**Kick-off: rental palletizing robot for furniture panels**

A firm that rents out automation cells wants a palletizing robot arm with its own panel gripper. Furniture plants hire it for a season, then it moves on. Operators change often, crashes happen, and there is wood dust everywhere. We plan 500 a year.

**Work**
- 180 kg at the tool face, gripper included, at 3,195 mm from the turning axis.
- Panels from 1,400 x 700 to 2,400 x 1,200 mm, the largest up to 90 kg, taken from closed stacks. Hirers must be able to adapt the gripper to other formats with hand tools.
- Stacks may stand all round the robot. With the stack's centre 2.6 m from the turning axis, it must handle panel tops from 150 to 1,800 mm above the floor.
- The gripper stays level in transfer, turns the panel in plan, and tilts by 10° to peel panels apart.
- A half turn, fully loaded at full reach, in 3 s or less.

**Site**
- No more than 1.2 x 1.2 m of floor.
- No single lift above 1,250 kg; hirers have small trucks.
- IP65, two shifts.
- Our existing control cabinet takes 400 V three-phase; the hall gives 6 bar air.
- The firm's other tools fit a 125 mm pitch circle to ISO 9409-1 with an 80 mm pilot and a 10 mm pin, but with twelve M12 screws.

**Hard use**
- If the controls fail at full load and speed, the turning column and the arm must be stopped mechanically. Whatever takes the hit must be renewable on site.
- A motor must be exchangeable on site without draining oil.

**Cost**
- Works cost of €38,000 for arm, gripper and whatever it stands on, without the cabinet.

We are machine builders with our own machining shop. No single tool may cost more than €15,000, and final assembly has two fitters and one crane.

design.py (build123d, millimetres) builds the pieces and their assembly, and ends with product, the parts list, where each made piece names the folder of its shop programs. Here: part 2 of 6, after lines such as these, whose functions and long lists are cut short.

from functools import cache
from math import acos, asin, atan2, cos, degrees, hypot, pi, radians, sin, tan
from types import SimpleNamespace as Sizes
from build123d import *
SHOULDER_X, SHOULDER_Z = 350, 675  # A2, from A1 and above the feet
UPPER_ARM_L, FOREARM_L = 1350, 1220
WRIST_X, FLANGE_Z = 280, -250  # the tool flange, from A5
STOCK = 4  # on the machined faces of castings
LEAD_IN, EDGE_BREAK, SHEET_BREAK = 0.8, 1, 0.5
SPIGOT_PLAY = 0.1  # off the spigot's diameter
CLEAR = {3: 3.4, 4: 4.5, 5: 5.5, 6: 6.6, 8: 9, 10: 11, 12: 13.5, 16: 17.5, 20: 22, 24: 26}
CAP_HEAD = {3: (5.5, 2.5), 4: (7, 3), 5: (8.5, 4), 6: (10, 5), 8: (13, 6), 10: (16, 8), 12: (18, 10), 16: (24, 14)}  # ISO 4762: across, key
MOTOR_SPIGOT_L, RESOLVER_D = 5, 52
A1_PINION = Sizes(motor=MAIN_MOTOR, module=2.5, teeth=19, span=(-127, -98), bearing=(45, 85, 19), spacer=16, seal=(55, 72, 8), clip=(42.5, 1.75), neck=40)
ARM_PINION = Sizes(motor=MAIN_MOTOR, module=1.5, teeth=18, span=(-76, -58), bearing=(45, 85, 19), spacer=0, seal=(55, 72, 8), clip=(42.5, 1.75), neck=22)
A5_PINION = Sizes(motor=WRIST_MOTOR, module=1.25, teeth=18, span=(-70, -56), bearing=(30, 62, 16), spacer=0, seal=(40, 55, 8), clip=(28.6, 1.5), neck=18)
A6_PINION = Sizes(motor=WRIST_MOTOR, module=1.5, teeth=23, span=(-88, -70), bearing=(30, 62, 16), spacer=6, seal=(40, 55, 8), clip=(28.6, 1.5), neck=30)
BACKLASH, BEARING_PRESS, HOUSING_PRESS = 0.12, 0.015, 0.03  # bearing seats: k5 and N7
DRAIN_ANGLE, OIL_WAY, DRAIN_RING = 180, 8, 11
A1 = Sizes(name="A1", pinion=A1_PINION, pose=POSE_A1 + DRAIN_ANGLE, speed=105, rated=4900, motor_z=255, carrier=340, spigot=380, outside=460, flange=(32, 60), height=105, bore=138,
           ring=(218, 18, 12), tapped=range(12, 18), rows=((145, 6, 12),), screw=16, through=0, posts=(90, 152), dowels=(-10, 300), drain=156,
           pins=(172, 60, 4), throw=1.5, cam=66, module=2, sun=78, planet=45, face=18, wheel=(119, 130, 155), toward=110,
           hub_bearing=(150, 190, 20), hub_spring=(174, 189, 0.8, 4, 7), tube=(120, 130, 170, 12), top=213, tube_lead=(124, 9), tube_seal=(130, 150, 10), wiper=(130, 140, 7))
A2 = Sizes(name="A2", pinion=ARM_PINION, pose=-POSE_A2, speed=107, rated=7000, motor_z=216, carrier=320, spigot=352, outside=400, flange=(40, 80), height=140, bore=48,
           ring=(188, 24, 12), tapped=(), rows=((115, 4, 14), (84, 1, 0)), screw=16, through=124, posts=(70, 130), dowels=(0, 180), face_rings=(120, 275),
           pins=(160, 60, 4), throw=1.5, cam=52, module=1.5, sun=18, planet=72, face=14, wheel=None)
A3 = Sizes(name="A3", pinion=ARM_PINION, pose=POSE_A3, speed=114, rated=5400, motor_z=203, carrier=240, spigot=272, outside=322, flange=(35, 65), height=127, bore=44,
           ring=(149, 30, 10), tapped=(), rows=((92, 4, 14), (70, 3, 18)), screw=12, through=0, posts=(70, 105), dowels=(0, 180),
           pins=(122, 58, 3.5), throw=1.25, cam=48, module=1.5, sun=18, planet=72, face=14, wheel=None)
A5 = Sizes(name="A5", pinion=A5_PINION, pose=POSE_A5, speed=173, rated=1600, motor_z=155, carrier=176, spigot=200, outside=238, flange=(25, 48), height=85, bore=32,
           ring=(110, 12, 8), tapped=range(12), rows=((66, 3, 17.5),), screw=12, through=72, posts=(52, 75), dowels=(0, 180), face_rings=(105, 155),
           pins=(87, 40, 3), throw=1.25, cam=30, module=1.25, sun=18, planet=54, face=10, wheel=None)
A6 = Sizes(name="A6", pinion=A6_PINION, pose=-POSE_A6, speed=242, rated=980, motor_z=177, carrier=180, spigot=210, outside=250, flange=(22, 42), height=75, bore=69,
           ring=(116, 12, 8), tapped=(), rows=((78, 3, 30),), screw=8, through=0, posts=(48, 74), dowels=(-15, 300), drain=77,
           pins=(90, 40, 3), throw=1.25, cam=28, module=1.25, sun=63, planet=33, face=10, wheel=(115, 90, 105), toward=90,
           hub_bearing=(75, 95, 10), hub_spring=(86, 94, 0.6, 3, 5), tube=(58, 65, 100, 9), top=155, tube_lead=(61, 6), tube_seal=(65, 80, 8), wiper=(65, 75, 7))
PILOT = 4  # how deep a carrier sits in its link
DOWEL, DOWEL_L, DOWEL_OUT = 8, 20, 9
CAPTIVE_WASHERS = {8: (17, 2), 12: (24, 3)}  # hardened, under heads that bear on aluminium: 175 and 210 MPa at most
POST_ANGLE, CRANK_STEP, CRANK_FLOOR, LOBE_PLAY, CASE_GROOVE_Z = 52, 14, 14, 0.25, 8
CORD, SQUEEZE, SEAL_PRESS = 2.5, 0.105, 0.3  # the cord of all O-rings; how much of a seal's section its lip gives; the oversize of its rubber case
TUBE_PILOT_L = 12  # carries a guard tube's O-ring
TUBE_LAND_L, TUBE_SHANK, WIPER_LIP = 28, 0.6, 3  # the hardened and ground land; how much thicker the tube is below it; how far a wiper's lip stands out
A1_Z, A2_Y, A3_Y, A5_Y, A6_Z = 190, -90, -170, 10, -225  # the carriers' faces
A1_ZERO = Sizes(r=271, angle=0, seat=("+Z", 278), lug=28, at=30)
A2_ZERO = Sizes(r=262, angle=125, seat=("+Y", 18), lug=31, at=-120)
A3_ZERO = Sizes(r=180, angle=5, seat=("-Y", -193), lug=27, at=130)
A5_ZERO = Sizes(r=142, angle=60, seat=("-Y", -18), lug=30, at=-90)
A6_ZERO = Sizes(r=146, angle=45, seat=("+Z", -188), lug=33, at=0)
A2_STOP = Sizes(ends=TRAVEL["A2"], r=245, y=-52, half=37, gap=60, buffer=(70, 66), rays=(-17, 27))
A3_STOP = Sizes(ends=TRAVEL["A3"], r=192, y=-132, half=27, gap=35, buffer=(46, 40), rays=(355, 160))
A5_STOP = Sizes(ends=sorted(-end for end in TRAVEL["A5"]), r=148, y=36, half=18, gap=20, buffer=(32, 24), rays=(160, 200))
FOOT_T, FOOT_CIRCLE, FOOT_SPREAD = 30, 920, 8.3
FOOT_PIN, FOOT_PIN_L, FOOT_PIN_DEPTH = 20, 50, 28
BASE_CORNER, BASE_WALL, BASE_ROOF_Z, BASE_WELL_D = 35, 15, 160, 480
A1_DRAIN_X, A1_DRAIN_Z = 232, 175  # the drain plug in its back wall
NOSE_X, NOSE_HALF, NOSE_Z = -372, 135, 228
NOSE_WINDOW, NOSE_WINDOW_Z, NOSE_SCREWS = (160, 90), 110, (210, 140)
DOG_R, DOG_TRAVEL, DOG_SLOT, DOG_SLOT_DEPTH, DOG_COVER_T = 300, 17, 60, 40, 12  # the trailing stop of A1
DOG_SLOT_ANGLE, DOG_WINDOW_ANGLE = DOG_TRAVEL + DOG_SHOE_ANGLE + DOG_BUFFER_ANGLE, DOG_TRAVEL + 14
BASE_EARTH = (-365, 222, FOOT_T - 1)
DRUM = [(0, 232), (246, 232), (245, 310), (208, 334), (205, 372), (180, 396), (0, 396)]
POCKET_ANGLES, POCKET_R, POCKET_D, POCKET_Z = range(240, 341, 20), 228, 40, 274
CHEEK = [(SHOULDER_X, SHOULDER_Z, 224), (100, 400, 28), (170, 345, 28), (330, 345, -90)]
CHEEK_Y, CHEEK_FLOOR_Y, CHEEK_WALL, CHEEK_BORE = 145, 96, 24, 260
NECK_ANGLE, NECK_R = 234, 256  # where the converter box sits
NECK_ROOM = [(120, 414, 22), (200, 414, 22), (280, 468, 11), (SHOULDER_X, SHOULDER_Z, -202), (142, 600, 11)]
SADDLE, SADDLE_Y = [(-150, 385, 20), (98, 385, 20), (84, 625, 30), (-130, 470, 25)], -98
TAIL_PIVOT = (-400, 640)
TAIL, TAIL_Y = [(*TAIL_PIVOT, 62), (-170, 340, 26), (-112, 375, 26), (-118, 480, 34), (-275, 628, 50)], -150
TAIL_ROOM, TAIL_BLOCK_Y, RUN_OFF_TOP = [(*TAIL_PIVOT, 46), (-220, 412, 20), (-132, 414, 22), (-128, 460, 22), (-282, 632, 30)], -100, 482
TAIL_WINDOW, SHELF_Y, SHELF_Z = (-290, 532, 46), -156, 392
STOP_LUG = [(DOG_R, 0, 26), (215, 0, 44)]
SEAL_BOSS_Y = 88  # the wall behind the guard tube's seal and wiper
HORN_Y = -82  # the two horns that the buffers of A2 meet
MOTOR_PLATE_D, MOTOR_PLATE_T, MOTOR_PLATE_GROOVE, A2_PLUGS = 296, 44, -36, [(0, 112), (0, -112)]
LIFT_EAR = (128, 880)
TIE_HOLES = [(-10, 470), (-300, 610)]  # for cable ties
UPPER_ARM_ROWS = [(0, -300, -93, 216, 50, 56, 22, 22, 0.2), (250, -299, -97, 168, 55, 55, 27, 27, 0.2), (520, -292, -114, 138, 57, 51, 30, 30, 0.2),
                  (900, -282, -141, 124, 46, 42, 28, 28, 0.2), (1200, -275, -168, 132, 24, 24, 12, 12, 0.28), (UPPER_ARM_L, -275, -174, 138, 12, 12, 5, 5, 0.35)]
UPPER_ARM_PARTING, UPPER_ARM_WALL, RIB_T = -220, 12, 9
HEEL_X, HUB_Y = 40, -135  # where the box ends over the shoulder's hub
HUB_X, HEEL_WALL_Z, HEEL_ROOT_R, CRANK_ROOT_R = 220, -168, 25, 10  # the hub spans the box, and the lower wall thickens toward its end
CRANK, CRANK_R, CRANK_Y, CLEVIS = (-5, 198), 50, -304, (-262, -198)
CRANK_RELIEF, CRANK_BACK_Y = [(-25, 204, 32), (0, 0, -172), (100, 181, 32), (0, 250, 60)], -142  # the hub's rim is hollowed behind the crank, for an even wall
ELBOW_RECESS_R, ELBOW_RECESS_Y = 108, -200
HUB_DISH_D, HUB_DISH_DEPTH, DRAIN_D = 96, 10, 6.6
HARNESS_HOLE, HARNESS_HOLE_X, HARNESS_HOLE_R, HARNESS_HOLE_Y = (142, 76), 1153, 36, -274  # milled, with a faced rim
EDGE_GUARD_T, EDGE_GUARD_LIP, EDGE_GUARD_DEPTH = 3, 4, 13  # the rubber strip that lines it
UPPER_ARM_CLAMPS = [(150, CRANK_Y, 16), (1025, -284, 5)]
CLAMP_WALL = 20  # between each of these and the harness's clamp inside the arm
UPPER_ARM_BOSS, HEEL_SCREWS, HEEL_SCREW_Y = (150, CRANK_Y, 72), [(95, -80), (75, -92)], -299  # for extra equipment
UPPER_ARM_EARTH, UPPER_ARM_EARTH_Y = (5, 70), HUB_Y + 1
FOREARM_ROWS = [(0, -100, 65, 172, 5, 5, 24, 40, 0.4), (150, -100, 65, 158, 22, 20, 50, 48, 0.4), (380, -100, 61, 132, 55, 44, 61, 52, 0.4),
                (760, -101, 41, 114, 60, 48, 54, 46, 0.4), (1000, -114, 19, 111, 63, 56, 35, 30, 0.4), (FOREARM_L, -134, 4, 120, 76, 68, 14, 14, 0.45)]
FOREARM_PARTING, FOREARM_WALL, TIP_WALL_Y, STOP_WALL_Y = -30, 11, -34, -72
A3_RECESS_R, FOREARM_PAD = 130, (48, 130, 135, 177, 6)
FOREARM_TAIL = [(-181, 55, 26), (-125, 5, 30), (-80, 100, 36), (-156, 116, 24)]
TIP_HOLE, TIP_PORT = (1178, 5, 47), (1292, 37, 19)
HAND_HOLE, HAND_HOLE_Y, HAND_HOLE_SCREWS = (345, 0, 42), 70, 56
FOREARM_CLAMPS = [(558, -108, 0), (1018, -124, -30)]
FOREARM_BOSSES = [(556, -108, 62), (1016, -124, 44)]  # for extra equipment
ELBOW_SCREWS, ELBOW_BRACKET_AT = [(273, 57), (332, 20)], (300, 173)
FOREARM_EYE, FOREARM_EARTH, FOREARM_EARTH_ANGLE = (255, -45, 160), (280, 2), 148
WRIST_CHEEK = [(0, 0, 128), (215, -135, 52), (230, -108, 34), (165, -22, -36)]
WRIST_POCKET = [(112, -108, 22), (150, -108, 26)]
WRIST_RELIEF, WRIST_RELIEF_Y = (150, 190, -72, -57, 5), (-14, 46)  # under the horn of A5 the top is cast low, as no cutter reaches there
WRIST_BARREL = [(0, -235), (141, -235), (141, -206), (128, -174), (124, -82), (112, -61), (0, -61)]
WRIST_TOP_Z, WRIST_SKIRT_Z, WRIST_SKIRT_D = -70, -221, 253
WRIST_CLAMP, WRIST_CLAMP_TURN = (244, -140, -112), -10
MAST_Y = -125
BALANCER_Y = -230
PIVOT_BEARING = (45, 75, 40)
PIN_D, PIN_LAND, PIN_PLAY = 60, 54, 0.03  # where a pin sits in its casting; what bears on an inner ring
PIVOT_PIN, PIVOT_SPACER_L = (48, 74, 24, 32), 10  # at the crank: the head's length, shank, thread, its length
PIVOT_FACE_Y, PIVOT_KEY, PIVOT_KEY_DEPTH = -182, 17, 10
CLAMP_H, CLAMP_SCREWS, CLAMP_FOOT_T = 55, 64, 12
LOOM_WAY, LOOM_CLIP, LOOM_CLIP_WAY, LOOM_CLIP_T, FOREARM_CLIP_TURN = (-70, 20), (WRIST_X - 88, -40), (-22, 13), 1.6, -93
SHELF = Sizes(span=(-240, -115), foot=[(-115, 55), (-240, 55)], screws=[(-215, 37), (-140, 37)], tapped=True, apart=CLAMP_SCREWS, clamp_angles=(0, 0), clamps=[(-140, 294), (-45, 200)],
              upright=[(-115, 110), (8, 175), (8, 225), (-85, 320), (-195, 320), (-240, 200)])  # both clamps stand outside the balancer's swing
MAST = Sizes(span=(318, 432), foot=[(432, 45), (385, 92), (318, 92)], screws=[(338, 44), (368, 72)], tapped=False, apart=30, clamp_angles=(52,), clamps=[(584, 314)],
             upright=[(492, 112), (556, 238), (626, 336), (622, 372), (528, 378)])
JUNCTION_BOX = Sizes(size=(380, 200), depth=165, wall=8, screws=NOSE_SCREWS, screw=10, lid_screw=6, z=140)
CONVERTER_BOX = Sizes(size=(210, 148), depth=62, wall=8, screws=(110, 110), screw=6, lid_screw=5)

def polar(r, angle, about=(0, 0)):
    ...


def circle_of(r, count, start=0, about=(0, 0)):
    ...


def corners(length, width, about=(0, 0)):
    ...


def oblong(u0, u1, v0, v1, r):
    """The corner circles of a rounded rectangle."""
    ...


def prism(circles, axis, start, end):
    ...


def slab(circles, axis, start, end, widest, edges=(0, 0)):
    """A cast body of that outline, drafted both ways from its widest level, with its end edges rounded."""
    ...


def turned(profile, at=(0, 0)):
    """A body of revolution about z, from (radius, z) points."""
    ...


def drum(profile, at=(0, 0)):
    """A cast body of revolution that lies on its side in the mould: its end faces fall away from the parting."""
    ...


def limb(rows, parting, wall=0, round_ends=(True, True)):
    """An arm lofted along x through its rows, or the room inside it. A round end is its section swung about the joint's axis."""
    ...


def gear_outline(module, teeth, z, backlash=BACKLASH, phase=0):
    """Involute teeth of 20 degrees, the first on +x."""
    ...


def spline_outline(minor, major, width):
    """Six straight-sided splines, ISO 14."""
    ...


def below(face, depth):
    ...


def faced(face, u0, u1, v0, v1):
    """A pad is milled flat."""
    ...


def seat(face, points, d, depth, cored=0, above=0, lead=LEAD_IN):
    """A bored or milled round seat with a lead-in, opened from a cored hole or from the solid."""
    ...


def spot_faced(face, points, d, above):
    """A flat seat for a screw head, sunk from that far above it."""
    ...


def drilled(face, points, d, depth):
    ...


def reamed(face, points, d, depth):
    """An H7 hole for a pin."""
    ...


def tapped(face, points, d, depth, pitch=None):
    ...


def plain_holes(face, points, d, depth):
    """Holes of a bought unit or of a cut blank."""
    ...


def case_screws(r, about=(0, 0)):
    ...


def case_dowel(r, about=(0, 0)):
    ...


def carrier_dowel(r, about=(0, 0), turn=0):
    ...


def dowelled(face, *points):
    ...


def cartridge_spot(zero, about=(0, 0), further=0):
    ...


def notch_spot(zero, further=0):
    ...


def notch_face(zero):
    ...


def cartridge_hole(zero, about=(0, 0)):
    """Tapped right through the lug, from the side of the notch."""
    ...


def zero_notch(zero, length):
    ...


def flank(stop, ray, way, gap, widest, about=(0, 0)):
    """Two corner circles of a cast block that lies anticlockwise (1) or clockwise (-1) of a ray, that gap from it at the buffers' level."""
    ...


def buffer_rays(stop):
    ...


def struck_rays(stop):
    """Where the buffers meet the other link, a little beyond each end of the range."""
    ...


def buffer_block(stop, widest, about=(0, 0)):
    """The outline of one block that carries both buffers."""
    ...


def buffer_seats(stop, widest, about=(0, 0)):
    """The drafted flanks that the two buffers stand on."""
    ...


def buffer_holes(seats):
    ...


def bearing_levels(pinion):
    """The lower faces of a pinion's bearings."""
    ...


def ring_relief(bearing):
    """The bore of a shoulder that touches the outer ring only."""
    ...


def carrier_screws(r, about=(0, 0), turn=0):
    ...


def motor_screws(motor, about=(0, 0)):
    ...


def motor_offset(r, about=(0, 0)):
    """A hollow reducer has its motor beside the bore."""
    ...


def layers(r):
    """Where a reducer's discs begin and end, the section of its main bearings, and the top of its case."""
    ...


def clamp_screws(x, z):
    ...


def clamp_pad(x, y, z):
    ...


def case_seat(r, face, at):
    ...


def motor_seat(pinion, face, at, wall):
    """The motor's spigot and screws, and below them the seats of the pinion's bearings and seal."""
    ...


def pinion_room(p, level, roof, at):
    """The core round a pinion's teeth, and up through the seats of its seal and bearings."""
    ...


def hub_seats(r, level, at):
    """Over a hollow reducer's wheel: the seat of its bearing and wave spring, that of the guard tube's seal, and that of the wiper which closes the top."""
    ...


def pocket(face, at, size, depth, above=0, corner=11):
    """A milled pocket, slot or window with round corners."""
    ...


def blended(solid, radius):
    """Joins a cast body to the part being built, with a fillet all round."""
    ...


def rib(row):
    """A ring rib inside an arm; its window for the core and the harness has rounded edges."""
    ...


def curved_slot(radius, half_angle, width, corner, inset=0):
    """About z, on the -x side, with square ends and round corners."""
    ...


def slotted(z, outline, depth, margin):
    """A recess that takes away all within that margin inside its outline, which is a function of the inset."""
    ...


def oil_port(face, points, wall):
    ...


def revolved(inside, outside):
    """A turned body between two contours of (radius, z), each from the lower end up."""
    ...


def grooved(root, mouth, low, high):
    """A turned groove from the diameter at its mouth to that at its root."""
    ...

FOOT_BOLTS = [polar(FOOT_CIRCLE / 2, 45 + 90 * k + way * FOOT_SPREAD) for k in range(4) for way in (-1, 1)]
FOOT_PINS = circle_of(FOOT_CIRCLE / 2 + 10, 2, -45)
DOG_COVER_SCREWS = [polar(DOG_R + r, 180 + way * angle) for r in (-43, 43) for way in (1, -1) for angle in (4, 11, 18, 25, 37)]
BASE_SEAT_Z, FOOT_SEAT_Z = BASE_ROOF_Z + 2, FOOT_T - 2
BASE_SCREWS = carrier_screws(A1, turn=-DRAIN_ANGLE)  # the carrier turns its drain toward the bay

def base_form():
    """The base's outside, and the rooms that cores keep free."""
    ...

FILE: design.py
def make_base():
    outside, rooms = base_form()
    with BuildPart() as base:
        add(outside)
        for room in rooms:
            add(room, mode=Mode.SUBTRACT)
        faced(("-Z", 0), -420, 420, -420, 420)
        drilled(("-Z", 0), FOOT_BOLTS, 25, FOOT_T + 2)
        reamed(("-Z", 0), FOOT_PINS, FOOT_PIN, FOOT_T + 2)
        spot_faced(("-Z", BASE_SEAT_Z), BASE_SCREWS, 28, 4)
        pocket(("+Z", NOSE_Z), (-272, 0), (226, 540), 0, above=14)
        seat(("+Z", A1_Z + PILOT), [(0, 0)], A1.carrier, PILOT)
        seat(("+Z", A1_Z), [(0, 0)], A1.tube[1], A1_Z - BASE_ROOF_Z + 2)  # the cable way
        drilled(("+Z", A1_Z), BASE_SCREWS, CLEAR[A1.screw], A1_Z - BASE_ROOF_Z + 2)
        dowelled(("+Z", A1_Z), carrier_dowel(A1, turn=-DRAIN_ANGLE))
        drilled(("+Z", A1_Z), [(A1.drain, 0)], OIL_WAY, A1_Z - A1_DRAIN_Z + 2)
        pocket(("+Z", A1_Z + 2), (A1_DRAIN_X + 18, 0), (36, 50), 32)
        drilled(("+X", A1_DRAIN_X), [(0, A1_DRAIN_Z)], OIL_WAY + 2, A1_DRAIN_X - A1.drain + 5)
        tapped(("+X", A1_DRAIN_X), [(0, A1_DRAIN_Z)], 16, 16, pitch=1.5)
        spot_faced(("+Z", FOOT_SEAT_Z), FOOT_BOLTS, 46, 4)
        spot_faced(("+Z", BASE_EARTH[2]), [BASE_EARTH], 24, 3)
        tapped(("+Z", BASE_EARTH[2]), [BASE_EARTH], 8, 16)
        spot_faced(notch_face(A1_ZERO), [notch_spot(A1_ZERO)], 36, STOCK + 1)
        zero_notch(A1_ZERO, 64)
        slotted(NOSE_Z, lambda inset: curved_slot(DOG_R, DOG_SLOT_ANGLE, DOG_SLOT, 11, inset), DOG_SLOT_DEPTH, DOG_SLOT / 2)
        tapped(("+Z", NOSE_Z), DOG_COVER_SCREWS, 10, 21)
        tapped(("-X", NOSE_X), corners(*NOSE_SCREWS, (0, JUNCTION_BOX.z)), JUNCTION_BOX.screw, 35)
    return base.part


# ================================================================ Turntable
SHOULDER = (SHOULDER_X, SHOULDER_Z)
A1_FACE_Z, A1_MOTOR_Z, A2_FACE_Y = A1_Z + A1.flange[1], A1_Z + A1.motor_z, A2_Y + A2.flange[1]
A1_TOP_SCREWS = [polar(A1.ring[0], a) for a in POCKET_ANGLES]
A1_LOW_SCREWS = [polar(A1.ring[0], a) for a in range(0, 360, 20) if a not in POCKET_ANGLES]  # turned round under cheek, motor and tail
SHELF_SCREWS = [(x, SHELF_Z + y) for x, y in SHELF.screws]
MOTOR_PLATE_SCREWS = circle_of(139, 8, 22.5)
NECK = polar(NECK_R, NECK_ANGLE, SHOULDER)
CONVERTER_SCREWS = circle_of(hypot(*CONVERTER_BOX.screws) / 2, 4, NECK_ANGLE + 45, NECK)
TAIL_EYE = (TAIL_PIVOT[0], -55, TAIL_PIVOT[1] + 55)
A1_PLUGS = [(-140, 54), (-105, 54)]


@cache
def turntable_form():
    motor = motor_offset(A1)
    roof, bore, tube, top = A1_Z + A1.wheel[2] + 5, A1.spigot / 2 - STOCK, A1.tube[0] / 2 + 2, A1_Z + A1.top
    with BuildPart() as outside:
        add(drum(DRUM))
        blended(slab(SADDLE, "Y", SADDLE_Y, 14, 0, (12, 0)), 10)
        add(slab(CHEEK, "Y", A2_FACE_Y - STOCK, CHEEK_Y, 0, (0, 24)))
        for ray, way in struck_rays(A2_STOP):
            add(slab([*flank(A2_STOP, ray, way, 0, 0, SHOULDER), (*polar(A2_STOP.r - 8, ray + 10 * way, SHOULDER), 26)], "Y", HORN_Y, 40, 0, (4, 5)))
            add(slab([(*polar(r, ray + 9 * way, SHOULDER), size) for r, size in ((A2_STOP.r - 8, 30), (185, 60))], "Y", A2_FACE_Y - STOCK + 1, 48, 0, (0, 6)))
        add(slab([(*cartridge_spot(A2_ZERO, SHOULDER), 17), (*cartridge_spot(A2_ZERO, SHOULDER, -55), 30)], "Y", A2_ZERO.seat[1] - A2_ZERO.lug, A2_ZERO.seat[1] + 3, 0))
        add(slab([(*LIFT_EAR, 30), (*polar(200, 140, SHOULDER), 44)], "Y", -6, 22, 0, (0, 5)))
        add(slab(TAIL, "Y", TAIL_Y, 20, 0, (16, 5)))
        add(slab([(*TAIL_PIVOT, 52)], "Y", PIVOT_FACE_Y - STOCK, -120, -120))
        add(slab([(*p, 17) for p in SHELF_SCREWS], "Y", SHELF_Y - STOCK, -120, -120))
        add([slab(oblong(motor[0] - half, motor[0] + half, low, high, 14), "Y", -20, end, 0) for half, low, high, end in ((100, 352, A1_MOTOR_Z, SEAL_BOSS_Y), (102, 408, A1_MOTOR_Z + 13, motor[1] + 102))])
        add(slab(oblong(motor[0] - 58, motor[0] + 58, 296, A1_MOTOR_Z, 18), "Y", 66, motor[1] + 56, 66))
        add(slab(oblong(10, 96, 370, top + 2.5, 8), "Y", 0, SEAL_BOSS_Y - 6, 0))
        add(prism(STOP_LUG, "Z", 240, 300) & slab(oblong(160, 340, A1_FACE_Z - STOCK, A1_ZERO.seat[1] + STOCK, 6), "Y", -60, 60, 0))
        add(slab([(*SHOULDER, MOTOR_PLATE_D / 2 + 36)], "Y", CHEEK_FLOOR_Y + STOCK, 160, 160, (20, 0)), mode=Mode.SUBTRACT)
    with BuildPart() as gear_room:
        add(drum([(0, 180), (260, 180), (260, A1_FACE_Z - STOCK), (bore, A1_FACE_Z - STOCK), (bore, roof - 10), (bore - 10, roof), (tube, roof), (tube, top - 1.5), (tube + 12, top + 0.5), (tube + 12, 475), (0, 475)]))
        add(pinion_room(A1_PINION, A1_MOTOR_Z, roof, motor))
        add(slab(oblong(-72, 66, 404, 690, 16), "Y", -76, 56, 0))  # the harness rises here
        add(slab(TAIL_ROOM, "Y", TAIL_Y + 15, 36, 0).cut(prism([(*TAIL_PIVOT, 58)], "Y", TAIL_Y, TAIL_BLOCK_Y), prism([(*TAIL_EYE[:2], 20)], "Z", TAIL_EYE[2] - 44, TAIL_EYE[2])))
        add(slab(oblong(-170, -40, top - 1, RUN_OFF_TOP, 14), "Y", -70, 33, 0))  # water runs off the wiper this way, into the open tail
        add([slab(NECK_ROOM, "Y", 8, CHEEK_Y - 22, 8, (4, 4)), slab(oblong(40, 140, 430, 520, 20), "Y", 12, 110, 12)])
        add(slab([TAIL_WINDOW], "Y", TAIL_Y - 40, -110, -110))
        add(slab([(*TAIL_PIVOT, PIN_D / 2 - STOCK)], "Y", PIVOT_FACE_Y + 6, TAIL_BLOCK_Y + 10, TAIL_BLOCK_Y + 10))
    with BuildPart() as shoulder_room:
        add(slab([(*SHOULDER, A2.spigot / 2 - STOCK)], "Y", -60, CHEEK_FLOOR_Y - CHEEK_WALL, 0, (0, 10)))
        add(slab([(*SHOULDER, CHEEK_BORE / 2 - STOCK)], "Y", 60, CHEEK_Y, 60))
    return outside.part, [gear_room.part, shoulder_room.part]


def make_turntable():
    outside, rooms = turntable_form()
    motor, under, top = motor_offset(A1), ("-Z", A1_FACE_Z), ("+Z", A1_MOTOR_Z)
    cheek, back, floor = ("-Y", A2_FACE_Y), ("+Y", CHEEK_Y), ("+Y", CHEEK_FLOOR_Y)
    with BuildPart() as turntable:
        add(outside)
        add(rooms, mode=Mode.SUBTRACT)
        faced(under, -250, 330, -250, 250)
        case_seat(A1, under, (0, 0))
        hub_seats(A1, A1_Z, (0, 0))
        dowelled(under, case_dowel(A1))
        cartridge_hole(A1_ZERO)
        tapped(under, A1_LOW_SCREWS, 12, 25)
        drilled(under, A1_TOP_SCREWS, CLEAR[12], POCKET_Z - A1_FACE_Z + 2)
        seat(("+Y", CHEEK_FLOOR_Y + STOCK), [SHOULDER], MOTOR_PLATE_D + 4, STOCK, cored=CHEEK_BORE - 4 * STOCK, lead=0)
        seat(floor, [SHOULDER], CHEEK_BORE, CHEEK_WALL + 2, cored=CHEEK_BORE - 4 * STOCK)
        tapped(floor, [(SHOULDER_X + x, SHOULDER_Z + z) for x, z in MOTOR_PLATE_SCREWS], 8, 17)
        tapped(back, CONVERTER_SCREWS, CONVERTER_BOX.screw, 14)
        seat(("-Y", A2_FACE_Y - STOCK), [SHOULDER], A2.outside + 8, STOCK, cored=A2.spigot - 5 * STOCK, lead=0)
        case_seat(A2, cheek, SHOULDER)
        tapped(cheek, case_screws(A2, SHOULDER), 12, 24)
        dowelled(cheek, case_dowel(A2, SHOULDER))
        spot_faced(A2_ZERO.seat, [cartridge_spot(A2_ZERO, SHOULDER)], 28, 5)
        cartridge_hole(A2_ZERO, SHOULDER)
        pocket(("-Y", -40), (A1_ZERO.r + 28, A1_ZERO.seat[1] + 18), (96, 36), 80)  # the seat of the A1 cartridge
        spot_faced(("-Y", -3), [LIFT_EAR], 36, 4)
        drilled(("-Y", -6), [LIFT_EAR], 22, 30)
        drilled(("-Y", SADDLE_Y), TIE_HOLES[:1], 6.6, 24)
        drilled(("-Y", TAIL_Y), TIE_HOLES[1:], 6.6, 17)
        spot_faced(("-Y", PIVOT_FACE_Y), [TAIL_PIVOT], 106, STOCK)
        seat(("-Y", PIVOT_FACE_Y), [TAIL_PIVOT], PIN_D, TAIL_BLOCK_Y - PIVOT_FACE_Y + 2, above=STOCK)
        faced(("-Y", SHELF_Y), *SHELF.span, SHELF_SCREWS[0][1] - 19, SHELF_SCREWS[0][1] + 19)
        tapped(("-Y", SHELF_Y), SHELF_SCREWS, 10, 26)
        pocket(top, (motor[0], motor[1] - 2), (208, 238), 0, above=14)
        motor_seat(A1_PINION, top, motor, A1.motor_z - A1.wheel[2] - 5)
        oil_port(top, A1_PLUGS, A1.motor_z - A1.wheel[2] - 3)
        spot_faced(("+Z", POCKET_Z), [polar(POCKET_R, a) for a in POCKET_ANGLES], POCKET_D, 64)
        spot_faced(("+Z", TAIL_EYE[2]), [TAIL_EYE], 40, 8)
        tapped(("+Z", TAIL_EYE[2]), [TAIL_EYE], 16, 31)
    return turntable.part


# ================================================================ Upper arm
ELBOW = (UPPER_ARM_L, 0)
CRANK_HEAD_Y, CRANK_PAD_Y = CRANK_Y + 18, BALANCER_Y + PIVOT_BEARING[2] / 2 + PIVOT_SPACER_L
HUB_DRAINS, ELBOW_DRAINS = circle_of(36, 8, 22.5), circle_of(25, 2, about=ELBOW)  # they hold the casting on the mill, and later show leaking oil
A2_BLOCK_Y, A3_BLOCK_Y = -125, (-185, -112)
A2_BUFFERS = buffer_seats(A2_STOP, A2_BLOCK_Y)


@cache
def upper_arm_form():
    parting = UPPER_ARM_PARTING
    crank = slab([(*CRANK, CRANK_R), (45, 135, 20), (175, 140, 24), (130, 300, -110)], "Y", CRANK_Y, HUB_Y + 12, parting, (8, 8))
    with BuildPart() as hub:  # the crank and the lower wall's end stand on it
        add(slab(oblong(-90, HUB_X, -300, 280, 10), "Y", HUB_Y, -80, -80, (6, 0)))
        blended(crank, CRANK_ROOT_R)
        blended(slab(oblong(HEEL_X - 8, HUB_X - 35, -260, HEEL_WALL_Z, 12), "Y", -310, HUB_Y + 12, HUB_Y + 12), HEEL_ROOT_R)
    with BuildPart() as outside:
        add(limb(UPPER_ARM_ROWS, parting))
        add(slab([(0, 0, A2.carrier / 2 + 12)], "Y", -105, A2_Y + PILOT + STOCK, -105))
        add(slab([(*ELBOW, A3.carrier / 2 + 7)], "Y", -185, A3_Y + PILOT + STOCK, -185))
        add(slab(buffer_block(A2_STOP, A2_BLOCK_Y), "Y", A2_BLOCK_Y, notch_face(A2_ZERO)[1] + STOCK, A2_BLOCK_Y))
        add(slab([c for ray in struck_rays(A3_STOP)[::-1] for c in flank(A3_STOP, *ray, 0, A3_BLOCK_Y[0], ELBOW)] + [(*ELBOW, -A3.outside / 2 - 3)], "Y", *A3_BLOCK_Y, A3_BLOCK_Y[0], (0, 3)))
        add(slab([(*cartridge_spot(A3_ZERO, ELBOW), 15), (*cartridge_spot(A3_ZERO, ELBOW, -60), 30)], "Y", parting - 2, A3_ZERO.seat[1] + A3_ZERO.lug, parting))
        for pad in UPPER_ARM_CLAMPS:
            blended(clamp_pad(*pad), 4)
        blended(slab([(*UPPER_ARM_BOSS[::2], 14)], "Y", UPPER_ARM_BOSS[1] - STOCK, -280, -280), 4)
        add([slab([(x, 0, HUB_DISH_D / 2)], "Y", y - HUB_DISH_DEPTH, y + 10, y + 10, (5, 0)) for x, y in ((0, A2_Y), (UPPER_ARM_L, A3_Y))], mode=Mode.SUBTRACT)
    with BuildPart() as room:
        add(limb(UPPER_ARM_ROWS, parting, UPPER_ARM_WALL, (False, False)))
        split(bisect_by=Plane.YZ.offset(UPPER_ARM_L - 70), keep=Keep.BOTTOM)
        add(prism([(*ELBOW, ELBOW_RECESS_R + 16)], "Y", -300, -160), mode=Mode.SUBTRACT)
        add(slab([(100, 0, 80), (*notch_spot(A2_ZERO, -10), 66)], "Y", HUB_Y + 7, -80, -80), mode=Mode.SUBTRACT)  # the wall is thick under both stop blocks
        add(slab(oblong(UPPER_ARM_L - 228, UPPER_ARM_L - 60, -88, 88, 25), "Y", A3_BLOCK_Y[0] - 2, -150, -150), mode=Mode.SUBTRACT)
        add(slab(oblong(-270, HEEL_X, -270, 290, 30), "Y", -335, HUB_Y, parting))
        add([rib(row) for row in UPPER_ARM_ROWS[2:4]], mode=Mode.SUBTRACT)
        add([slab([(*p, 19) for p in clamp_screws(x, z)], "Y", y, y + CLAMP_WALL, y) for x, y, z in UPPER_ARM_CLAMPS], mode=Mode.SUBTRACT)
        add(slab([(*p, HARNESS_HOLE[1] / 2 - 2) for p in circle_of((HARNESS_HOLE[0] - HARNESS_HOLE[1]) / 2, 2, 0, (HARNESS_HOLE_X, 0))], "Y", -325, -205, parting))
    clevis = slab(oblong(-90, 100, 136, 280, 30), "Y", *CLEVIS, parting).cut(prism([(*CRANK, PIN_LAND / 2 + 1)], "Y", CRANK_PAD_Y - 3, -190))
    recess = slab([(*ELBOW, ELBOW_RECESS_R + 2)], "Y", -320, ELBOW_RECESS_Y - 2, -272, (0, 3))
    relief = slab(CRANK_RELIEF, "Y", CRANK_BACK_Y, -75, -75, (8, 0))
    return outside.part.fuse(crank).cut(relief), [room.part.cut(hub.part).fuse(clevis), recess]


def make_upper_arm():
    outside, rooms = upper_arm_form()
    shoulder, elbow, shank = ("+Y", A2_Y + PILOT), ("+Y", A3_Y + PILOT), PIVOT_PIN[1] - PIVOT_BEARING[2] - PIVOT_SPACER_L + 1
    rim = EDGE_GUARD_LIP + 1
    with BuildPart() as arm:
        add(outside)
        add(rooms, mode=Mode.SUBTRACT)
        pocket(A3_ZERO.seat, cartridge_spot(A3_ZERO, ELBOW, 2), (60, 64), 0, above=44)  # takes the gate off too
        cartridge_hole(A3_ZERO, ELBOW)
        faced(notch_face(A2_ZERO), 205, 300, -35, 85)
        zero_notch(A2_ZERO, 100)
        buffer_holes(A2_BUFFERS)
        seat(("+Y", shoulder[1] + STOCK), [(0, 0)], A2.carrier + 28, STOCK, cored=HUB_DISH_D - 8, lead=0)
        seat(shoulder, [(0, 0)], A2.carrier, PILOT, cored=HUB_DISH_D - 8)
        tapped(("+Y", A2_Y), carrier_screws(A2), A2.screw, 30)  # blind: the screws stand in the oil
        dowelled(("+Y", A2_Y), carrier_dowel(A2))
        seat(("+Y", elbow[1] + STOCK), [ELBOW], A3.carrier + 18, STOCK, cored=HUB_DISH_D - 8, lead=0)
        seat(elbow, [ELBOW], A3.carrier, PILOT, cored=HUB_DISH_D - 8)
        drilled(("+Y", A3_Y), carrier_screws(A3, ELBOW), CLEAR[A3.screw], A3_Y - ELBOW_RECESS_Y + 4)
        dowelled(("+Y", A3_Y), carrier_dowel(A3, ELBOW))
        drilled(("+Y", A2_Y - HUB_DISH_DEPTH), HUB_DRAINS, DRAIN_D, 39)
        drilled(("+Y", A3_Y - HUB_DISH_DEPTH), ELBOW_DRAINS, DRAIN_D, 26)
        spot_faced(("-Y", ELBOW_RECESS_Y), carrier_screws(A3, ELBOW), 20, 4)
        seat(("-Y", CRANK_Y), [CRANK], PIN_D + 16, CRANK_HEAD_Y - CRANK_Y)
        seat(("-Y", CRANK_HEAD_Y), [CRANK], PIN_D, CRANK_PAD_Y - CRANK_HEAD_Y)
        seat(("-Y", CRANK_PAD_Y), [CRANK], PIVOT_BEARING[0], shank)
        tapped(("-Y", CRANK_PAD_Y + shank), [CRANK], PIVOT_PIN[2], PIVOT_PIN[3] + 8)  # through the far cheek
        for x, y, z in UPPER_ARM_CLAMPS:
            faced(("-Y", y), x - 55, x + 55, z - 22, z + 22)
            drilled(("-Y", y), clamp_screws(x, z), CLEAR[8], CLAMP_WALL + 2)
        spot_faced(("-Y", UPPER_ARM_BOSS[1]), [UPPER_ARM_BOSS[::2]], 32, STOCK + 1)
        tapped(("-Y", UPPER_ARM_BOSS[1]), [UPPER_ARM_BOSS[::2]], 8, 20)
        spot_faced(("-Y", HEEL_SCREW_Y), HEEL_SCREWS, 14, 3)
        tapped(("-Y", HEEL_SCREW_Y), HEEL_SCREWS, 6, UPPER_ARM_WALL + 2)
        spot_faced(("-Y", UPPER_ARM_EARTH_Y), [UPPER_ARM_EARTH], 24, 3)
        tapped(("-Y", UPPER_ARM_EARTH_Y), [UPPER_ARM_EARTH], 8, 16)
        pocket(("-Y", HARNESS_HOLE_Y), (HARNESS_HOLE_X, 0), [size + 2 * rim for size in HARNESS_HOLE], 0, above=5, corner=HARNESS_HOLE_R + rim)
        pocket(("-Y", HARNESS_HOLE_Y), (HARNESS_HOLE_X, 0), HARNESS_HOLE, EDGE_GUARD_DEPTH + 1, corner=HARNESS_HOLE_R)
    return arm.part


# ================================================================ Forearm
TIP = (FOREARM_L, 0)
A3_FACE_Y, A3_MOTOR_Y = A3_Y + A3.flange[1], A3_Y + A3.motor_z
A3_PLUGS = [(0, 110), (0, -110)]
A3_BUFFERS = buffer_seats(A3_STOP, FOREARM_PARTING)
A3_BLOCKS = [[*flank(A3_STOP, ray, way, A3_STOP.gap, FOREARM_PARTING), (*polar(A3_STOP.r - 4, ray + 31 * way), 21)] for ray, way in buffer_rays(A3_STOP)]
A5_BLOCK_Y, A5_HORN_Y = (0, 51), (20, 96)
A5_BUFFERS = buffer_seats(A5_STOP, A5_BLOCK_Y[0], TIP)

@cache
def forearm_form():
    parting = FOREARM_PARTING
    with BuildPart() as outside:
        add(limb(FOREARM_ROWS, parting))
        blended(slab(FOREARM_TAIL, "Y", A3_FACE_Y - STOCK + 1, 36, parting, (0, 14)), 6)
        add(slab([(0, 0, A3.outside / 2 + 1)], "Y", A3_FACE_Y - STOCK, -80, -80))
        add([slab(block, "Y", notch_face(A3_ZERO)[1] - STOCK, parting, parting) for block in A3_BLOCKS])
        add(slab([(*cartridge_spot(A5_ZERO, TIP), 16), (*cartridge_spot(A5_ZERO, TIP, -37), 26)], "Y", parting - 2, A5_ZERO.seat[1] + A5_ZERO.lug, parting))
        add(slab(oblong(*FOREARM_PAD), "Y", -62, 2, parting, (4, 4)))
        add(slab([(*p, 18) for p in (*ELBOW_SCREWS[::-1], FOREARM_EARTH)], "Y", A3_FACE_Y - STOCK, -70, -70))
        add(slab([(*TIP, A5.carrier / 2 + 8)], "Y", -12, A5_Y + PILOT + STOCK, -12))
        add(slab(buffer_block(A5_STOP, A5_BLOCK_Y[0], TIP), "Y", *A5_BLOCK_Y, A5_BLOCK_Y[0], (0, 2)))
        blended(slab([(*HAND_HOLE[:2], HAND_HOLE_SCREWS + 12)], "Y", 40, HAND_HOLE_Y + STOCK, 40), 5)
        blended(slab(oblong(FOREARM_EYE[0] - 28, FOREARM_EYE[0] + 28, 95, FOREARM_EYE[2] + STOCK, 8), "Y", -76, -12, parting, (5, 5)), 8)
        for pad, (x, y, z) in zip(FOREARM_CLAMPS, FOREARM_BOSSES):
            blended(clamp_pad(*pad), 5)
            blended(slab([(x, z, 17)], "Y", y - STOCK, y + 45, y + 45), 5)
        add(slab([(0, 0, A3_RECESS_R + 6)], "Y", A3_MOTOR_Y + STOCK, 80, 80, (3, 0)), mode=Mode.SUBTRACT)
    with BuildPart() as room:
        add(limb(FOREARM_ROWS, parting, FOREARM_WALL, (False, True)))
        split(bisect_by=Plane.YZ.offset(92))
        add(prism([(0, 0, 166)], "Y", -120, 90), mode=Mode.SUBTRACT)
        add(prism(oblong(130, 232, -5, 118, 20), "Y", -120, STOP_WALL_Y), mode=Mode.SUBTRACT)  # the wall is thick under the stop block
        add(prism([(*FOREARM_EYE[:2], 22)], "Z", 112, 170), mode=Mode.SUBTRACT)
        add(slab([(*TIP, A5.carrier / 2 + 4)], "Y", TIP_WALL_Y, 30, 30), mode=Mode.SUBTRACT)
        add(slab(oblong(FOREARM_L - A5_STOP.r - 36, FOREARM_L - 40, -56, 56, 24), "Y", -10, 30, 30), mode=Mode.SUBTRACT)  # and under that of A5
        add(rib(FOREARM_ROWS[3]), mode=Mode.SUBTRACT)
        add(slab([TIP_HOLE], "Y", -180, -70, -70))
        add(slab([HAND_HOLE], "Y", 20, HAND_HOLE_Y + 45, 20))
    gear_room = slab([(0, 0, A3.spigot / 2 - STOCK)], "Y", -150, A3_MOTOR_Y - 42, parting, (0, 10))
    slot = slab(oblong(-260, -70, -10, 190, 12), "Y", -52, -4, parting).cut(prism([(0, 0, 174)], "Y", -70, 10))  # parts the tail into two lugs
    return outside.part, [room.part, gear_room, slot]


def make_forearm():
    outside, rooms = forearm_form()
    elbow, motor, tip = ("-Y", A3_FACE_Y), ("+Y", A3_MOTOR_Y), ("+Y", A5_Y + PILOT)
    with BuildPart() as arm:
        add(outside)
        add(rooms, mode=Mode.SUBTRACT)
        seat(below(elbow, -STOCK), [(0, 0)], A3.outside + 6, STOCK, cored=A3.spigot - 5 * STOCK, lead=0)
        faced(elbow, 252, 352, -18, 78)
        case_seat(A3, elbow, (0, 0))
        tapped(elbow, case_screws(A3), A3.ring[2], 28)
        dowelled(elbow, case_dowel(A3))
        for block in A3_BLOCKS:
            faced(notch_face(A3_ZERO), *(end(c[k] + way * c[2] for c in block) for k in (0, 1) for end, way in ((min, -1), (max, 1))))
        zero_notch(A3_ZERO, 80)
        buffer_holes(A3_BUFFERS + A5_BUFFERS)
        spot_faced(A5_ZERO.seat, [cartridge_spot(A5_ZERO, TIP)], 36, 15)
        cartridge_hole(A5_ZERO, TIP)
        tapped(elbow, [FOREARM_EARTH], 8, 20)
        tapped(elbow, ELBOW_SCREWS, 10, 22)
        for (x, y, z), boss in zip(FOREARM_CLAMPS, FOREARM_BOSSES):
            faced(("-Y", y), x - 54, x + 54, z - 22, boss[2] + 20)
            tapped(("-Y", y), clamp_screws(x, z) + [boss[::2]], 8, 33)
        drilled(("-Y", -134), [TIP_PORT], 2 * TIP_PORT[2], 60)
        faced(("+Y", HAND_HOLE_Y), HAND_HOLE[0] - 70, HAND_HOLE[0] + 70, -70, 70)
        seat(("+Y", A3_MOTOR_Y + STOCK), [(0, 0)], 2 * A3_RECESS_R, STOCK, lead=0)
        motor_seat(ARM_PINION, motor, (0, 0), 42)
        oil_port(motor, A3_PLUGS, 44)
        tapped(("+Y", HAND_HOLE_Y), circle_of(HAND_HOLE_SCREWS, 4, 45, HAND_HOLE), 6, 11)
        seat(("+Y", tip[1] + STOCK), [TIP], A5.carrier + 20, STOCK, lead=0)
        seat(tip, [TIP], A5.carrier, PILOT)
        drilled(("+Y", A5_Y), [TIP_HOLE], 12, A5_Y - TIP_WALL_Y + 2)  # holds the casting on the mill
        tapped(("+Y", A5_Y), carrier_screws(A5, TIP), A5.screw, 31)  # blind: the screws stand in the oil
        dowelled(("+Y", A5_Y), carrier_dowel(A5, TIP))
        pocket(("-Y", -78), (FOREARM_EYE[0], FOREARM_EYE[2] + 18), (90, 36), 68)
        pocket(("-Y", -105), (0, -188), (90, 36), 98)  # takes the gate off
        tapped(("+Z", FOREARM_EYE[2]), [FOREARM_EYE], 16, 31)
    return arm.part


# ================================================================ Wrist housing
A6_AT = (WRIST_X, 0)
A5_FACE_Y, A5_MOTOR_Y, A6_FACE_Z, A6_MOTOR_Z = A5_Y + A5.flange[1], A5_Y + A5.motor_z, A6_Z + A6.flange[1], A6_Z + A6.motor_z
MAST_SCREWS = [(x, MAST_Y + y) for x, y in MAST.screws]
A5_HEAD_Y = A5_FACE_Y + 44
A5_PLUGS, A6_PLUGS = [(0, 76), (0, -76)], circle_of(78, 2, 0, A6_AT)


def wrist_relief():
    return slab(oblong(*WRIST_RELIEF), "Y", *WRIST_RELIEF_Y, 0)


def wrist_horns():
    """The two horns that the buffers of A5 meet, each on a web from the cheek."""
    cheek, horns = A5_FACE_Y - STOCK, []
    for ray, way in struck_rays(A5_STOP):
        horns += [slab([*flank(A5_STOP, ray, way, 0, cheek), (*polar(A5_STOP.r - 2, ray + 11 * way), 16)], "Y", *A5_HORN_Y, cheek, (2, 5)),
                  slab([(*polar(r, ray + 9 * way), size) for r, size in ((A5_STOP.r - 4, 20), (100, 40))], "Y", cheek, A5_HORN_Y[1] + 4, cheek, (0, 6))]
    return horns


@cache
def wrist_form():
    motor, roof = motor_offset(A6, A6_AT), A6_Z + A6.wheel[2] + 5
    lug_x, lug_y = cartridge_spot(A6_ZERO, A6_AT)
    skirt, bore, tube = WRIST_SKIRT_D / 2 - STOCK, A6.spigot / 2 - STOCK, A6.tube[0] / 2
    with BuildPart() as outside:
        add(drum(WRIST_BARREL, A6_AT))
        add(slab(WRIST_CHEEK, "Y", A5_FACE_Y - STOCK, 118, A5_FACE_Y - STOCK, (0, 14)))
        add(slab([(0, 0, 126)], "Y", 90, A5_MOTOR_Y + STOCK, 90, (0, 10)))
        add(slab(oblong(WRIST_X - 74, WRIST_X + 74, -154, A6_MOTOR_Z + 9, 12), "Y", 0, motor[1] + 68, 0))
        add(slab([(*p, 20) for p in clamp_screws(*WRIST_CLAMP[::2])], "Y", WRIST_CLAMP[1] - STOCK, -70, -70))
        add(slab([(*notch_spot(A5_ZERO), 15)], "Y", notch_face(A5_ZERO)[1] - STOCK, A5_FACE_Y, A5_FACE_Y))
        add(wrist_horns())
        add(slab(oblong(lug_x - 19, lug_x + 19, WRIST_SKIRT_Z - 9, A6_ZERO.seat[1] + 7, 10), "Y", 40, lug_y + 16, 40, (0, 5)))
        add(slab(WRIST_POCKET, "Y", 84, 125, 125, (8, 0)), mode=Mode.SUBTRACT)
        add(wrist_relief(), mode=Mode.SUBTRACT)
    with BuildPart() as gear_room:
        add(drum([(0, -275), (155, -275), (155, WRIST_SKIRT_Z - STOCK), (skirt, WRIST_SKIRT_Z - STOCK), (skirt, A6_FACE_Z - STOCK), (bore, A6_FACE_Z - STOCK),
                  (bore, roof - 6), (bore - 6, roof), (tube, roof), (tube, -25), (0, -25)], A6_AT))
        add(pinion_room(A6_PINION, A6_MOTOR_Z, roof, motor))
        add([slab([(*polar(71, 90 + way * 42, A6_AT), 13)], "Z", roof - 8, roof + 18, roof - 8, (0, 6)) for way in (1, -1)])  # keeps the wall even under the motor's pad
    tilt_room = slab([(0, 0, A5.spigot / 2 - STOCK)], "Y", 40, A5_MOTOR_Y - 40, 40, (0, 8))
    return outside.part, [gear_room.part, tilt_room]


def make_wrist_housing():
    outside, rooms = wrist_form()
    under, top, pad, cheek, motor = ("-Z", A6_FACE_Z), ("+Z", WRIST_TOP_Z), ("+Z", A6_MOTOR_Z), ("-Y", A5_FACE_Y), ("+Y", A5_MOTOR_Y)
    x, y, z = WRIST_CLAMP
    with BuildPart() as wrist:
        add(outside)
        add(rooms, mode=Mode.SUBTRACT)
        faced(("-Z", WRIST_SKIRT_Z), 135, 425, -145, 145)
        seat(("-Z", WRIST_SKIRT_Z), [A6_AT], WRIST_SKIRT_D, A6_FACE_Z - WRIST_SKIRT_Z, cored=A6.spigot - 5 * STOCK)
        case_seat(A6, under, A6_AT)
        hub_seats(A6, A6_Z, A6_AT)
        tapped(under, case_screws(A6, A6_AT), 8, 23)
        dowelled(under, case_dowel(A6, A6_AT))
        spot_faced(A6_ZERO.seat, [cartridge_spot(A6_ZERO, A6_AT)], 24, 7)
        cartridge_hole(A6_ZERO, A6_AT)
        seat(("-Y", A5_FACE_Y - STOCK), [(0, 0)], A5.outside + 6, STOCK, cored=A5.spigot - 5 * STOCK, lead=0)
        case_seat(A5, cheek, (0, 0))
        drilled(cheek, case_screws(A5), CLEAR[8], A5_HEAD_Y - A5_FACE_Y + 2)
        dowelled(cheek, case_dowel(A5))
        spot_faced(notch_face(A5_ZERO), [notch_spot(A5_ZERO)], 32, STOCK + 1)
        zero_notch(A5_ZERO, 34)
        faced(("-Y", y), x - 55, x + 55, z - 22, z + 22)
        tapped(("-Y", y), circle_of(CLAMP_SCREWS / 2, 2, WRIST_CLAMP_TURN, (x, z)), 8, 18)
        seat(("+Y", A5_MOTOR_Y + STOCK), [(0, 0)], 254, STOCK, lead=0)
        motor_seat(A5_PINION, motor, (0, 0), 40)
        spot_faced(("+Y", A5_HEAD_Y), case_screws(A5), CAPTIVE_WASHERS[8][0] + 1, A5_MOTOR_Y - A5_HEAD_Y + 1)
        oil_port(motor, A5_PLUGS, 42)
        pocket(pad, (WRIST_X, 104), (160, 150), 0, above=9)
        for at, size in (((WRIST_X, -69), (244, 118)), ((WRIST_X + 14, 3), (216, 70))):
            pocket(top, at, size, 0, above=A6_MOTOR_Z - WRIST_TOP_Z + 10)
        motor_seat(A6_PINION, pad, motor_offset(A6, A6_AT), A6.motor_z - A6.wheel[2] - 5)
        oil_port(top, A6_PLUGS, 47)
        tapped(top, MAST_SCREWS, 10, 22)
        tapped(top, [LOOM_CLIP], 6, 13)
    return wrist.part


# ================================================================ Reducers (bought units
def ring(bore, outside, low, high):
    return turned([(bore / 2, low), (outside / 2, low), (outside / 2, high), (bore / 2, high)])


def gear(module, teeth, low, high, phase=0):
    return Solid.extrude(Face(gear_outline(module, teeth, low, phase=phase)), (0, 0, high - low))


def crank_spots(r):
    return circle_of(r.module * (r.sun + r.planet) / 2, 3, 60)


def tube_screws(r):
    return circle_of((r.bore + r.tube[2]) / 4, 3)


def post_bodies(r, low, high, grow=0):
    """The three posts that join the carrier's halves."""
    inner, outer = r.posts[0] - grow, r.posts[1] + grow
    half = POST_ANGLE / 2 + degrees(grow / inner)
    section = Face(Wire.make_polygon([(inner, 0, low), (outer, 0, low), (outer, 0, high), (inner, 0, high)]))
    return [Solid.revolve(section, 2 * half, Axis.Z).rotate(Axis.Z, post - half) for post in (0, 120, 240)]


def make_reducer_case(r):
    low, high, section, top = layers(r)
    (pin_circle, pins, pin), race, spigot, groove = r.pins, (r.carrier + section) / 2, (r.spigot - SPIGOT_PLAY) / 2, r.flange[1] + CASE_GROOVE_Z
    with BuildPart() as case:
        add(turned([(race, 6), (spigot, 6), (spigot, r.flange[0]), (r.outside / 2, r.flange[0]), (r.outside / 2, r.flange[1]), (spigot, r.flange[1]),
                    (spigot, groove - 1.7), (spigot - 2, groove - 1.7), (spigot - 2, groove + 1.7), (spigot, groove + 1.7), (spigot, top - 1), (spigot - 1, top),
                    (race, top), (race, high), (pin_circle, high), (pin_circle, low), (race, low)]))
        with Locations((0, 0, (low + high) / 2)), PolarLocations(pin_circle, pins, 90):
            Cylinder(pin, high - low - 1)
        for holes, d in (([p for k, p in enumerate(case_screws(r)) if (k in r.tapped) == tap], d) for tap, d in ((True, r.ring[2]), (False, CLEAR[r.ring[2]]))):
            if holes:
                plain_holes(("+Z", r.flange[1]), holes, d, r.flange[1] - r.flange[0])
        plain_holes(("+Z", r.flange[1]), [case_dowel(r)], DOWEL + 0.05, DOWEL_OUT + 1)
    return case.part


def face_groove(bore):
    """For an O-ring in a face at z = 0."""
    return ring(bore + CORD - 3.4, bore + CORD + 3.4, -1, 2)


def make_reducer_carrier(r):
    low, high, section, _ = layers(r)
    rim, race, bore = (r.carrier - SPIGOT_PLAY) / 2, (r.carrier - section) / 2 - 0.04, r.bore / 2
    centre = [(bore, low - 0.1), (bore, r.tube[3]), (r.tube[2] / 2, r.tube[3]), (r.tube[2] / 2, 0)] if r.wheel else [(0, low - 0.1), (0, 0)]
    upper_bore = ring_relief(r.hub_bearing) / 2 if r.wheel else bore
    with BuildPart() as carrier:
        add(turned([(rim - LEAD_IN, 0), (rim, LEAD_IN), (rim, low - section - 0.05), (race, low - section - 0.05), (race, low - 0.1), *centre]))
        add(post_bodies(r, low - 1, high + 1))
        add(turned([(upper_bore, high + 0.1), (race, high + 0.1), (race, high + section + 0.05), (rim - 1, high + section + 0.05), (rim - 1, r.height), (upper_bore, r.height)]))
        plain_holes(("+Z", r.height), crank_spots(r), r.cam - CRANK_STEP, r.height - CRANK_FLOOR)
        plain_holes(("-Z", 0), [carrier_dowel(r)], DOWEL + 0.05, DOWEL_OUT + 1)
        if r.through:
            plain_holes(("+Z", r.height), carrier_screws(r), CLEAR[r.screw], r.height)
            plain_holes(("+Z", r.height), carrier_screws(r), CAP_HEAD[r.screw][0] + 1.5, r.height - r.through)
            add([face_groove(bore) for bore in r.face_rings], mode=Mode.SUBTRACT)
        else:
            plain_holes(("-Z", 0), carrier_screws(r), r.screw, low - 8)
        if r.wheel:
            plain_holes(("-Z", r.tube[3]), tube_screws(r), 5, 12)
            plain_holes(("+Z", r.height), [(0, 0)], *r.hub_bearing[1:])
            plain_holes(("-Z", 0), [polar(r.drain, DRAIN_ANGLE)], OIL_WAY, low)
            plain_holes(("-X", -rim), [(0, low - section)], OIL_WAY / 2, rim - r.drain)  # drains the gap over the output seal
            add(face_groove(DRAIN_RING).moved(Pos(*polar(r.drain, DRAIN_ANGLE))), mode=Mode.SUBTRACT)
    return carrier.part


def make_main_bearing(r):
    section = layers(r)[2]
    return make_sealed_bearing(r.carrier - section, r.carrier + section, section)


def make_eccentric_shaft(r):
    """Two eccentrics half a turn apart, with their roller cages, and the planet gear."""
    low, high, _, _ = layers(r)
    middle, journal = (low + high) / 2, (r.cam - CRANK_STEP - 0.08) / 2
    with BuildPart() as shaft:
        add(ring(0, 2 * journal, CRANK_FLOOR + 0.1, r.height + 3))
        for way, start, end in ((1, low, middle - 1), (-1, middle + 1, high)):
            add(prism([(0, way * r.throw, r.cam / 2 - 0.04)], "Z", start, end))
        add(gear(r.module, r.planet, r.height + 2, r.height + 2 + r.face, 180 / r.planet * (1 - r.sun % 2)))
    return shaft.part


def make_cycloid_disc(r):
    """One lobe fewer than the case has pins. It lies about z = 0; the second disc is the same, turned over."""
    low, high, _, _ = layers(r)
    (circle, pins, pin), half = r.pins, (high - low) / 4 - 0.4

    def flank(share):
        t = 2 * pi * share / (pins - 1)
        x, y = circle * cos(t) - r.throw * cos(pins * t), circle * sin(t) - r.throw * sin(pins * t)
        normal = atan2(circle * sin(t) - r.throw * pins * sin(pins * t), circle * cos(t) - r.throw * pins * cos(pins * t))
        return (pin + LOBE_PLAY) * sin(normal) - y, x - (pin + LOBE_PLAY) * cos(normal), -half
    lobes = [Edge.make_three_point_arc(*(flank(k + share) for share in arc)) for k in range(pins - 1) for arc in ((-0.17, 0, 0.17), (0.17, 0.5, 0.83))]
    with BuildPart() as disc:
        extrude(Face(Wire(lobes)), 2 * half, dir=(0, 0, 1))
        plain_holes(("+Z", half), [(0, 0)], r.bore + 2 * r.throw, 2 * half)
        plain_holes(("+Z", half), crank_spots(r), r.cam, 2 * half)
        add(post_bodies(r, -half - 1, half + 1, r.throw + 1), mode=Mode.SUBTRACT)
    return disc.part


def make_centre_gear(r):
    """The sun gear of a hollow reducer, in one with the wheel that the pinion drives. It stands on a bearing in the carrier, and a second holds its hub."""
    (teeth, low, high), (hub, _, width), bore = r.wheel, r.hub_bearing, r.tube[1] + 3
    with BuildPart() as wheel:
        add(ring(0, hub - 0.08, r.height - width + 1, high))
        add(ring(0, hub + BEARING_PRESS, high, high + 4 + width))
        add([ring(0, hub + 6, *span) for span in ((r.height + 0.05, r.height + 1), (high, high + 5))])
        add(gear(r.module, r.sun, r.height + 1, r.height + 3 + r.face))
        add(gear(r.pinion.module, teeth, low, high))
        Hole(bore / 2)
    return wheel.part


def tube_land(r):
    """Where the land that seal and wiper run on begins and ends."""
    end = r.top + 2 * WIPER_LIP
    return end - TUBE_LAND_L, end


def make_guard_tube(r):
    bore, outside, flange, thick = r.tube
    (low, high), shank = tube_land(r), (outside + TUBE_SHANK) / 2
    top, rim, pilot, step = high + r.tube_lead[1], (flange - 0.5) / 2, (r.bore - SPIGOT_PLAY) / 2, thick + TUBE_PILOT_L
    with BuildPart() as tube:
        revolved([(bore / 2 + 1, 0), (bore / 2, 1), (bore / 2, top - 0.5), (bore / 2 + 0.5, top)],
                 [(rim, 0), (rim, thick - 0.5), (rim - 0.5, thick), (pilot, thick), (pilot, step - 1), (pilot - 0.5, step),
                  (shank, step), (shank, low - 2), (outside / 2, low), (outside / 2, high), (r.tube_lead[0] / 2, top)])
        grooved(2 * pilot - 4, 2 * pilot, thick + TUBE_PILOT_L / 2 - 1.7, thick + TUBE_PILOT_L / 2 + 1.7)
        spot_faced(("-Z", thick - 3), tube_screws(r), 10, thick - 3)
        drilled(("-Z", thick - 3), tube_screws(r), CLEAR[5], 4)
    return tube.part


def pinion_land(p):
    """Where the land that the seal runs on ends."""
    return min(bearing_levels(p)[-1] - p.seal[2] - 6, -p.motor.shaft_l - 12)


def make_pinion(p):
    (minor, major, width), (low, high) = p.motor.spline, p.span
    journal, land, tip, groove = (p.bearing[0] + BEARING_PRESS) / 2, p.seal[0] / 2, p.module * (p.teeth + 2) / 2, p.clip[0] / 2
    shoulder, end, clip, deep = bearing_levels(p)[-1], pinion_land(p), p.clip[1] + 0.1 - MOTOR_SPIGOT_L, -p.motor.shaft_l - 2
    with BuildPart() as pinion:
        revolved([(0, low), (0, deep - 4), (minor / 2, deep - 4), (minor / 2, -1), (minor / 2 + 1, 0)],
                 [(tip, low), (tip, end - 2), (land - 1, end), (land, end + 3), (land, shoulder), (journal, shoulder), (journal, -1), (journal - 0.5, 0)])
        grooved(p.neck, 2 * land, high, end)  # a hob of 32 mm runs out here
        grooved(2 * groove, 2 * journal, -MOTOR_SPIGOT_L, clip)  # DIN 471
        add(ring(0, 2 * tip + 2, low - 1, high).cut(gear(p.module, p.teeth, low - 2, high + 1)), mode=Mode.SUBTRACT)
        extrude(Face(Wire.make_polygon(spline_outline(minor - 0.02, major, width))), -deep, dir=(0, 0, -1), mode=Mode.SUBTRACT)
    return pinion.part


def make_spacer(shaft, length):
    """Bears on the inner ring of a bearing."""
    bore = shaft / 2 + 0.15
    with BuildPart() as spacer:
        revolved([(bore + 0.5, 0), (bore, 0.5), (bore, length)], [(shaft / 2 + 4.5, 0), (shaft / 2 + 4.5, length)])
    return spacer.part


def make_motor_plate():
    """Closes the A2 gearbox, and carries its pinion and motor."""
    p, spigot, bearing_end = ARM_PINION, (CHEEK_BORE - SPIGOT_PLAY) / 2, -MOTOR_SPIGOT_L - ARM_PINION.bearing[2]
    seal_end, flange = bearing_end - p.seal[2] - 2, CHEEK_FLOOR_Y - A2_Y - A2.motor_z
    steps = ((p.seal[1], seal_end, bearing_end), (p.bearing[1], bearing_end, -MOTOR_SPIGOT_L), (p.motor.spigot, -MOTOR_SPIGOT_L, 0))
    with BuildPart() as plate:
        revolved([(p.seal[0] / 2 + 2, -MOTOR_PLATE_T), (p.seal[0] / 2 + 2, seal_end), *(q for d, low, high in steps for q in ((d / 2, low), (d / 2, high - LEAD_IN), (d / 2 + LEAD_IN, high)))],
                 [(spigot - 1, -MOTOR_PLATE_T), (spigot, 2 - MOTOR_PLATE_T), (spigot, flange), (MOTOR_PLATE_D / 2, flange), (MOTOR_PLATE_D / 2, -0.5), (MOTOR_PLATE_D / 2 - 0.5, 0)])
        grooved(2 * spigot - 4, 2 * spigot, MOTOR_PLATE_GROOVE - 1.7, MOTOR_PLATE_GROOVE + 1.7)
        drilled(("+Z", 0), MOTOR_PLATE_SCREWS, CLEAR[8], 1 - flange)
        tapped(("+Z", 0), motor_screws(p.motor), p.motor.screw, 25)
        oil_port(("+Z", 0), A2_PLUGS, MOTOR_PLATE_T + 1)
    return plate.part
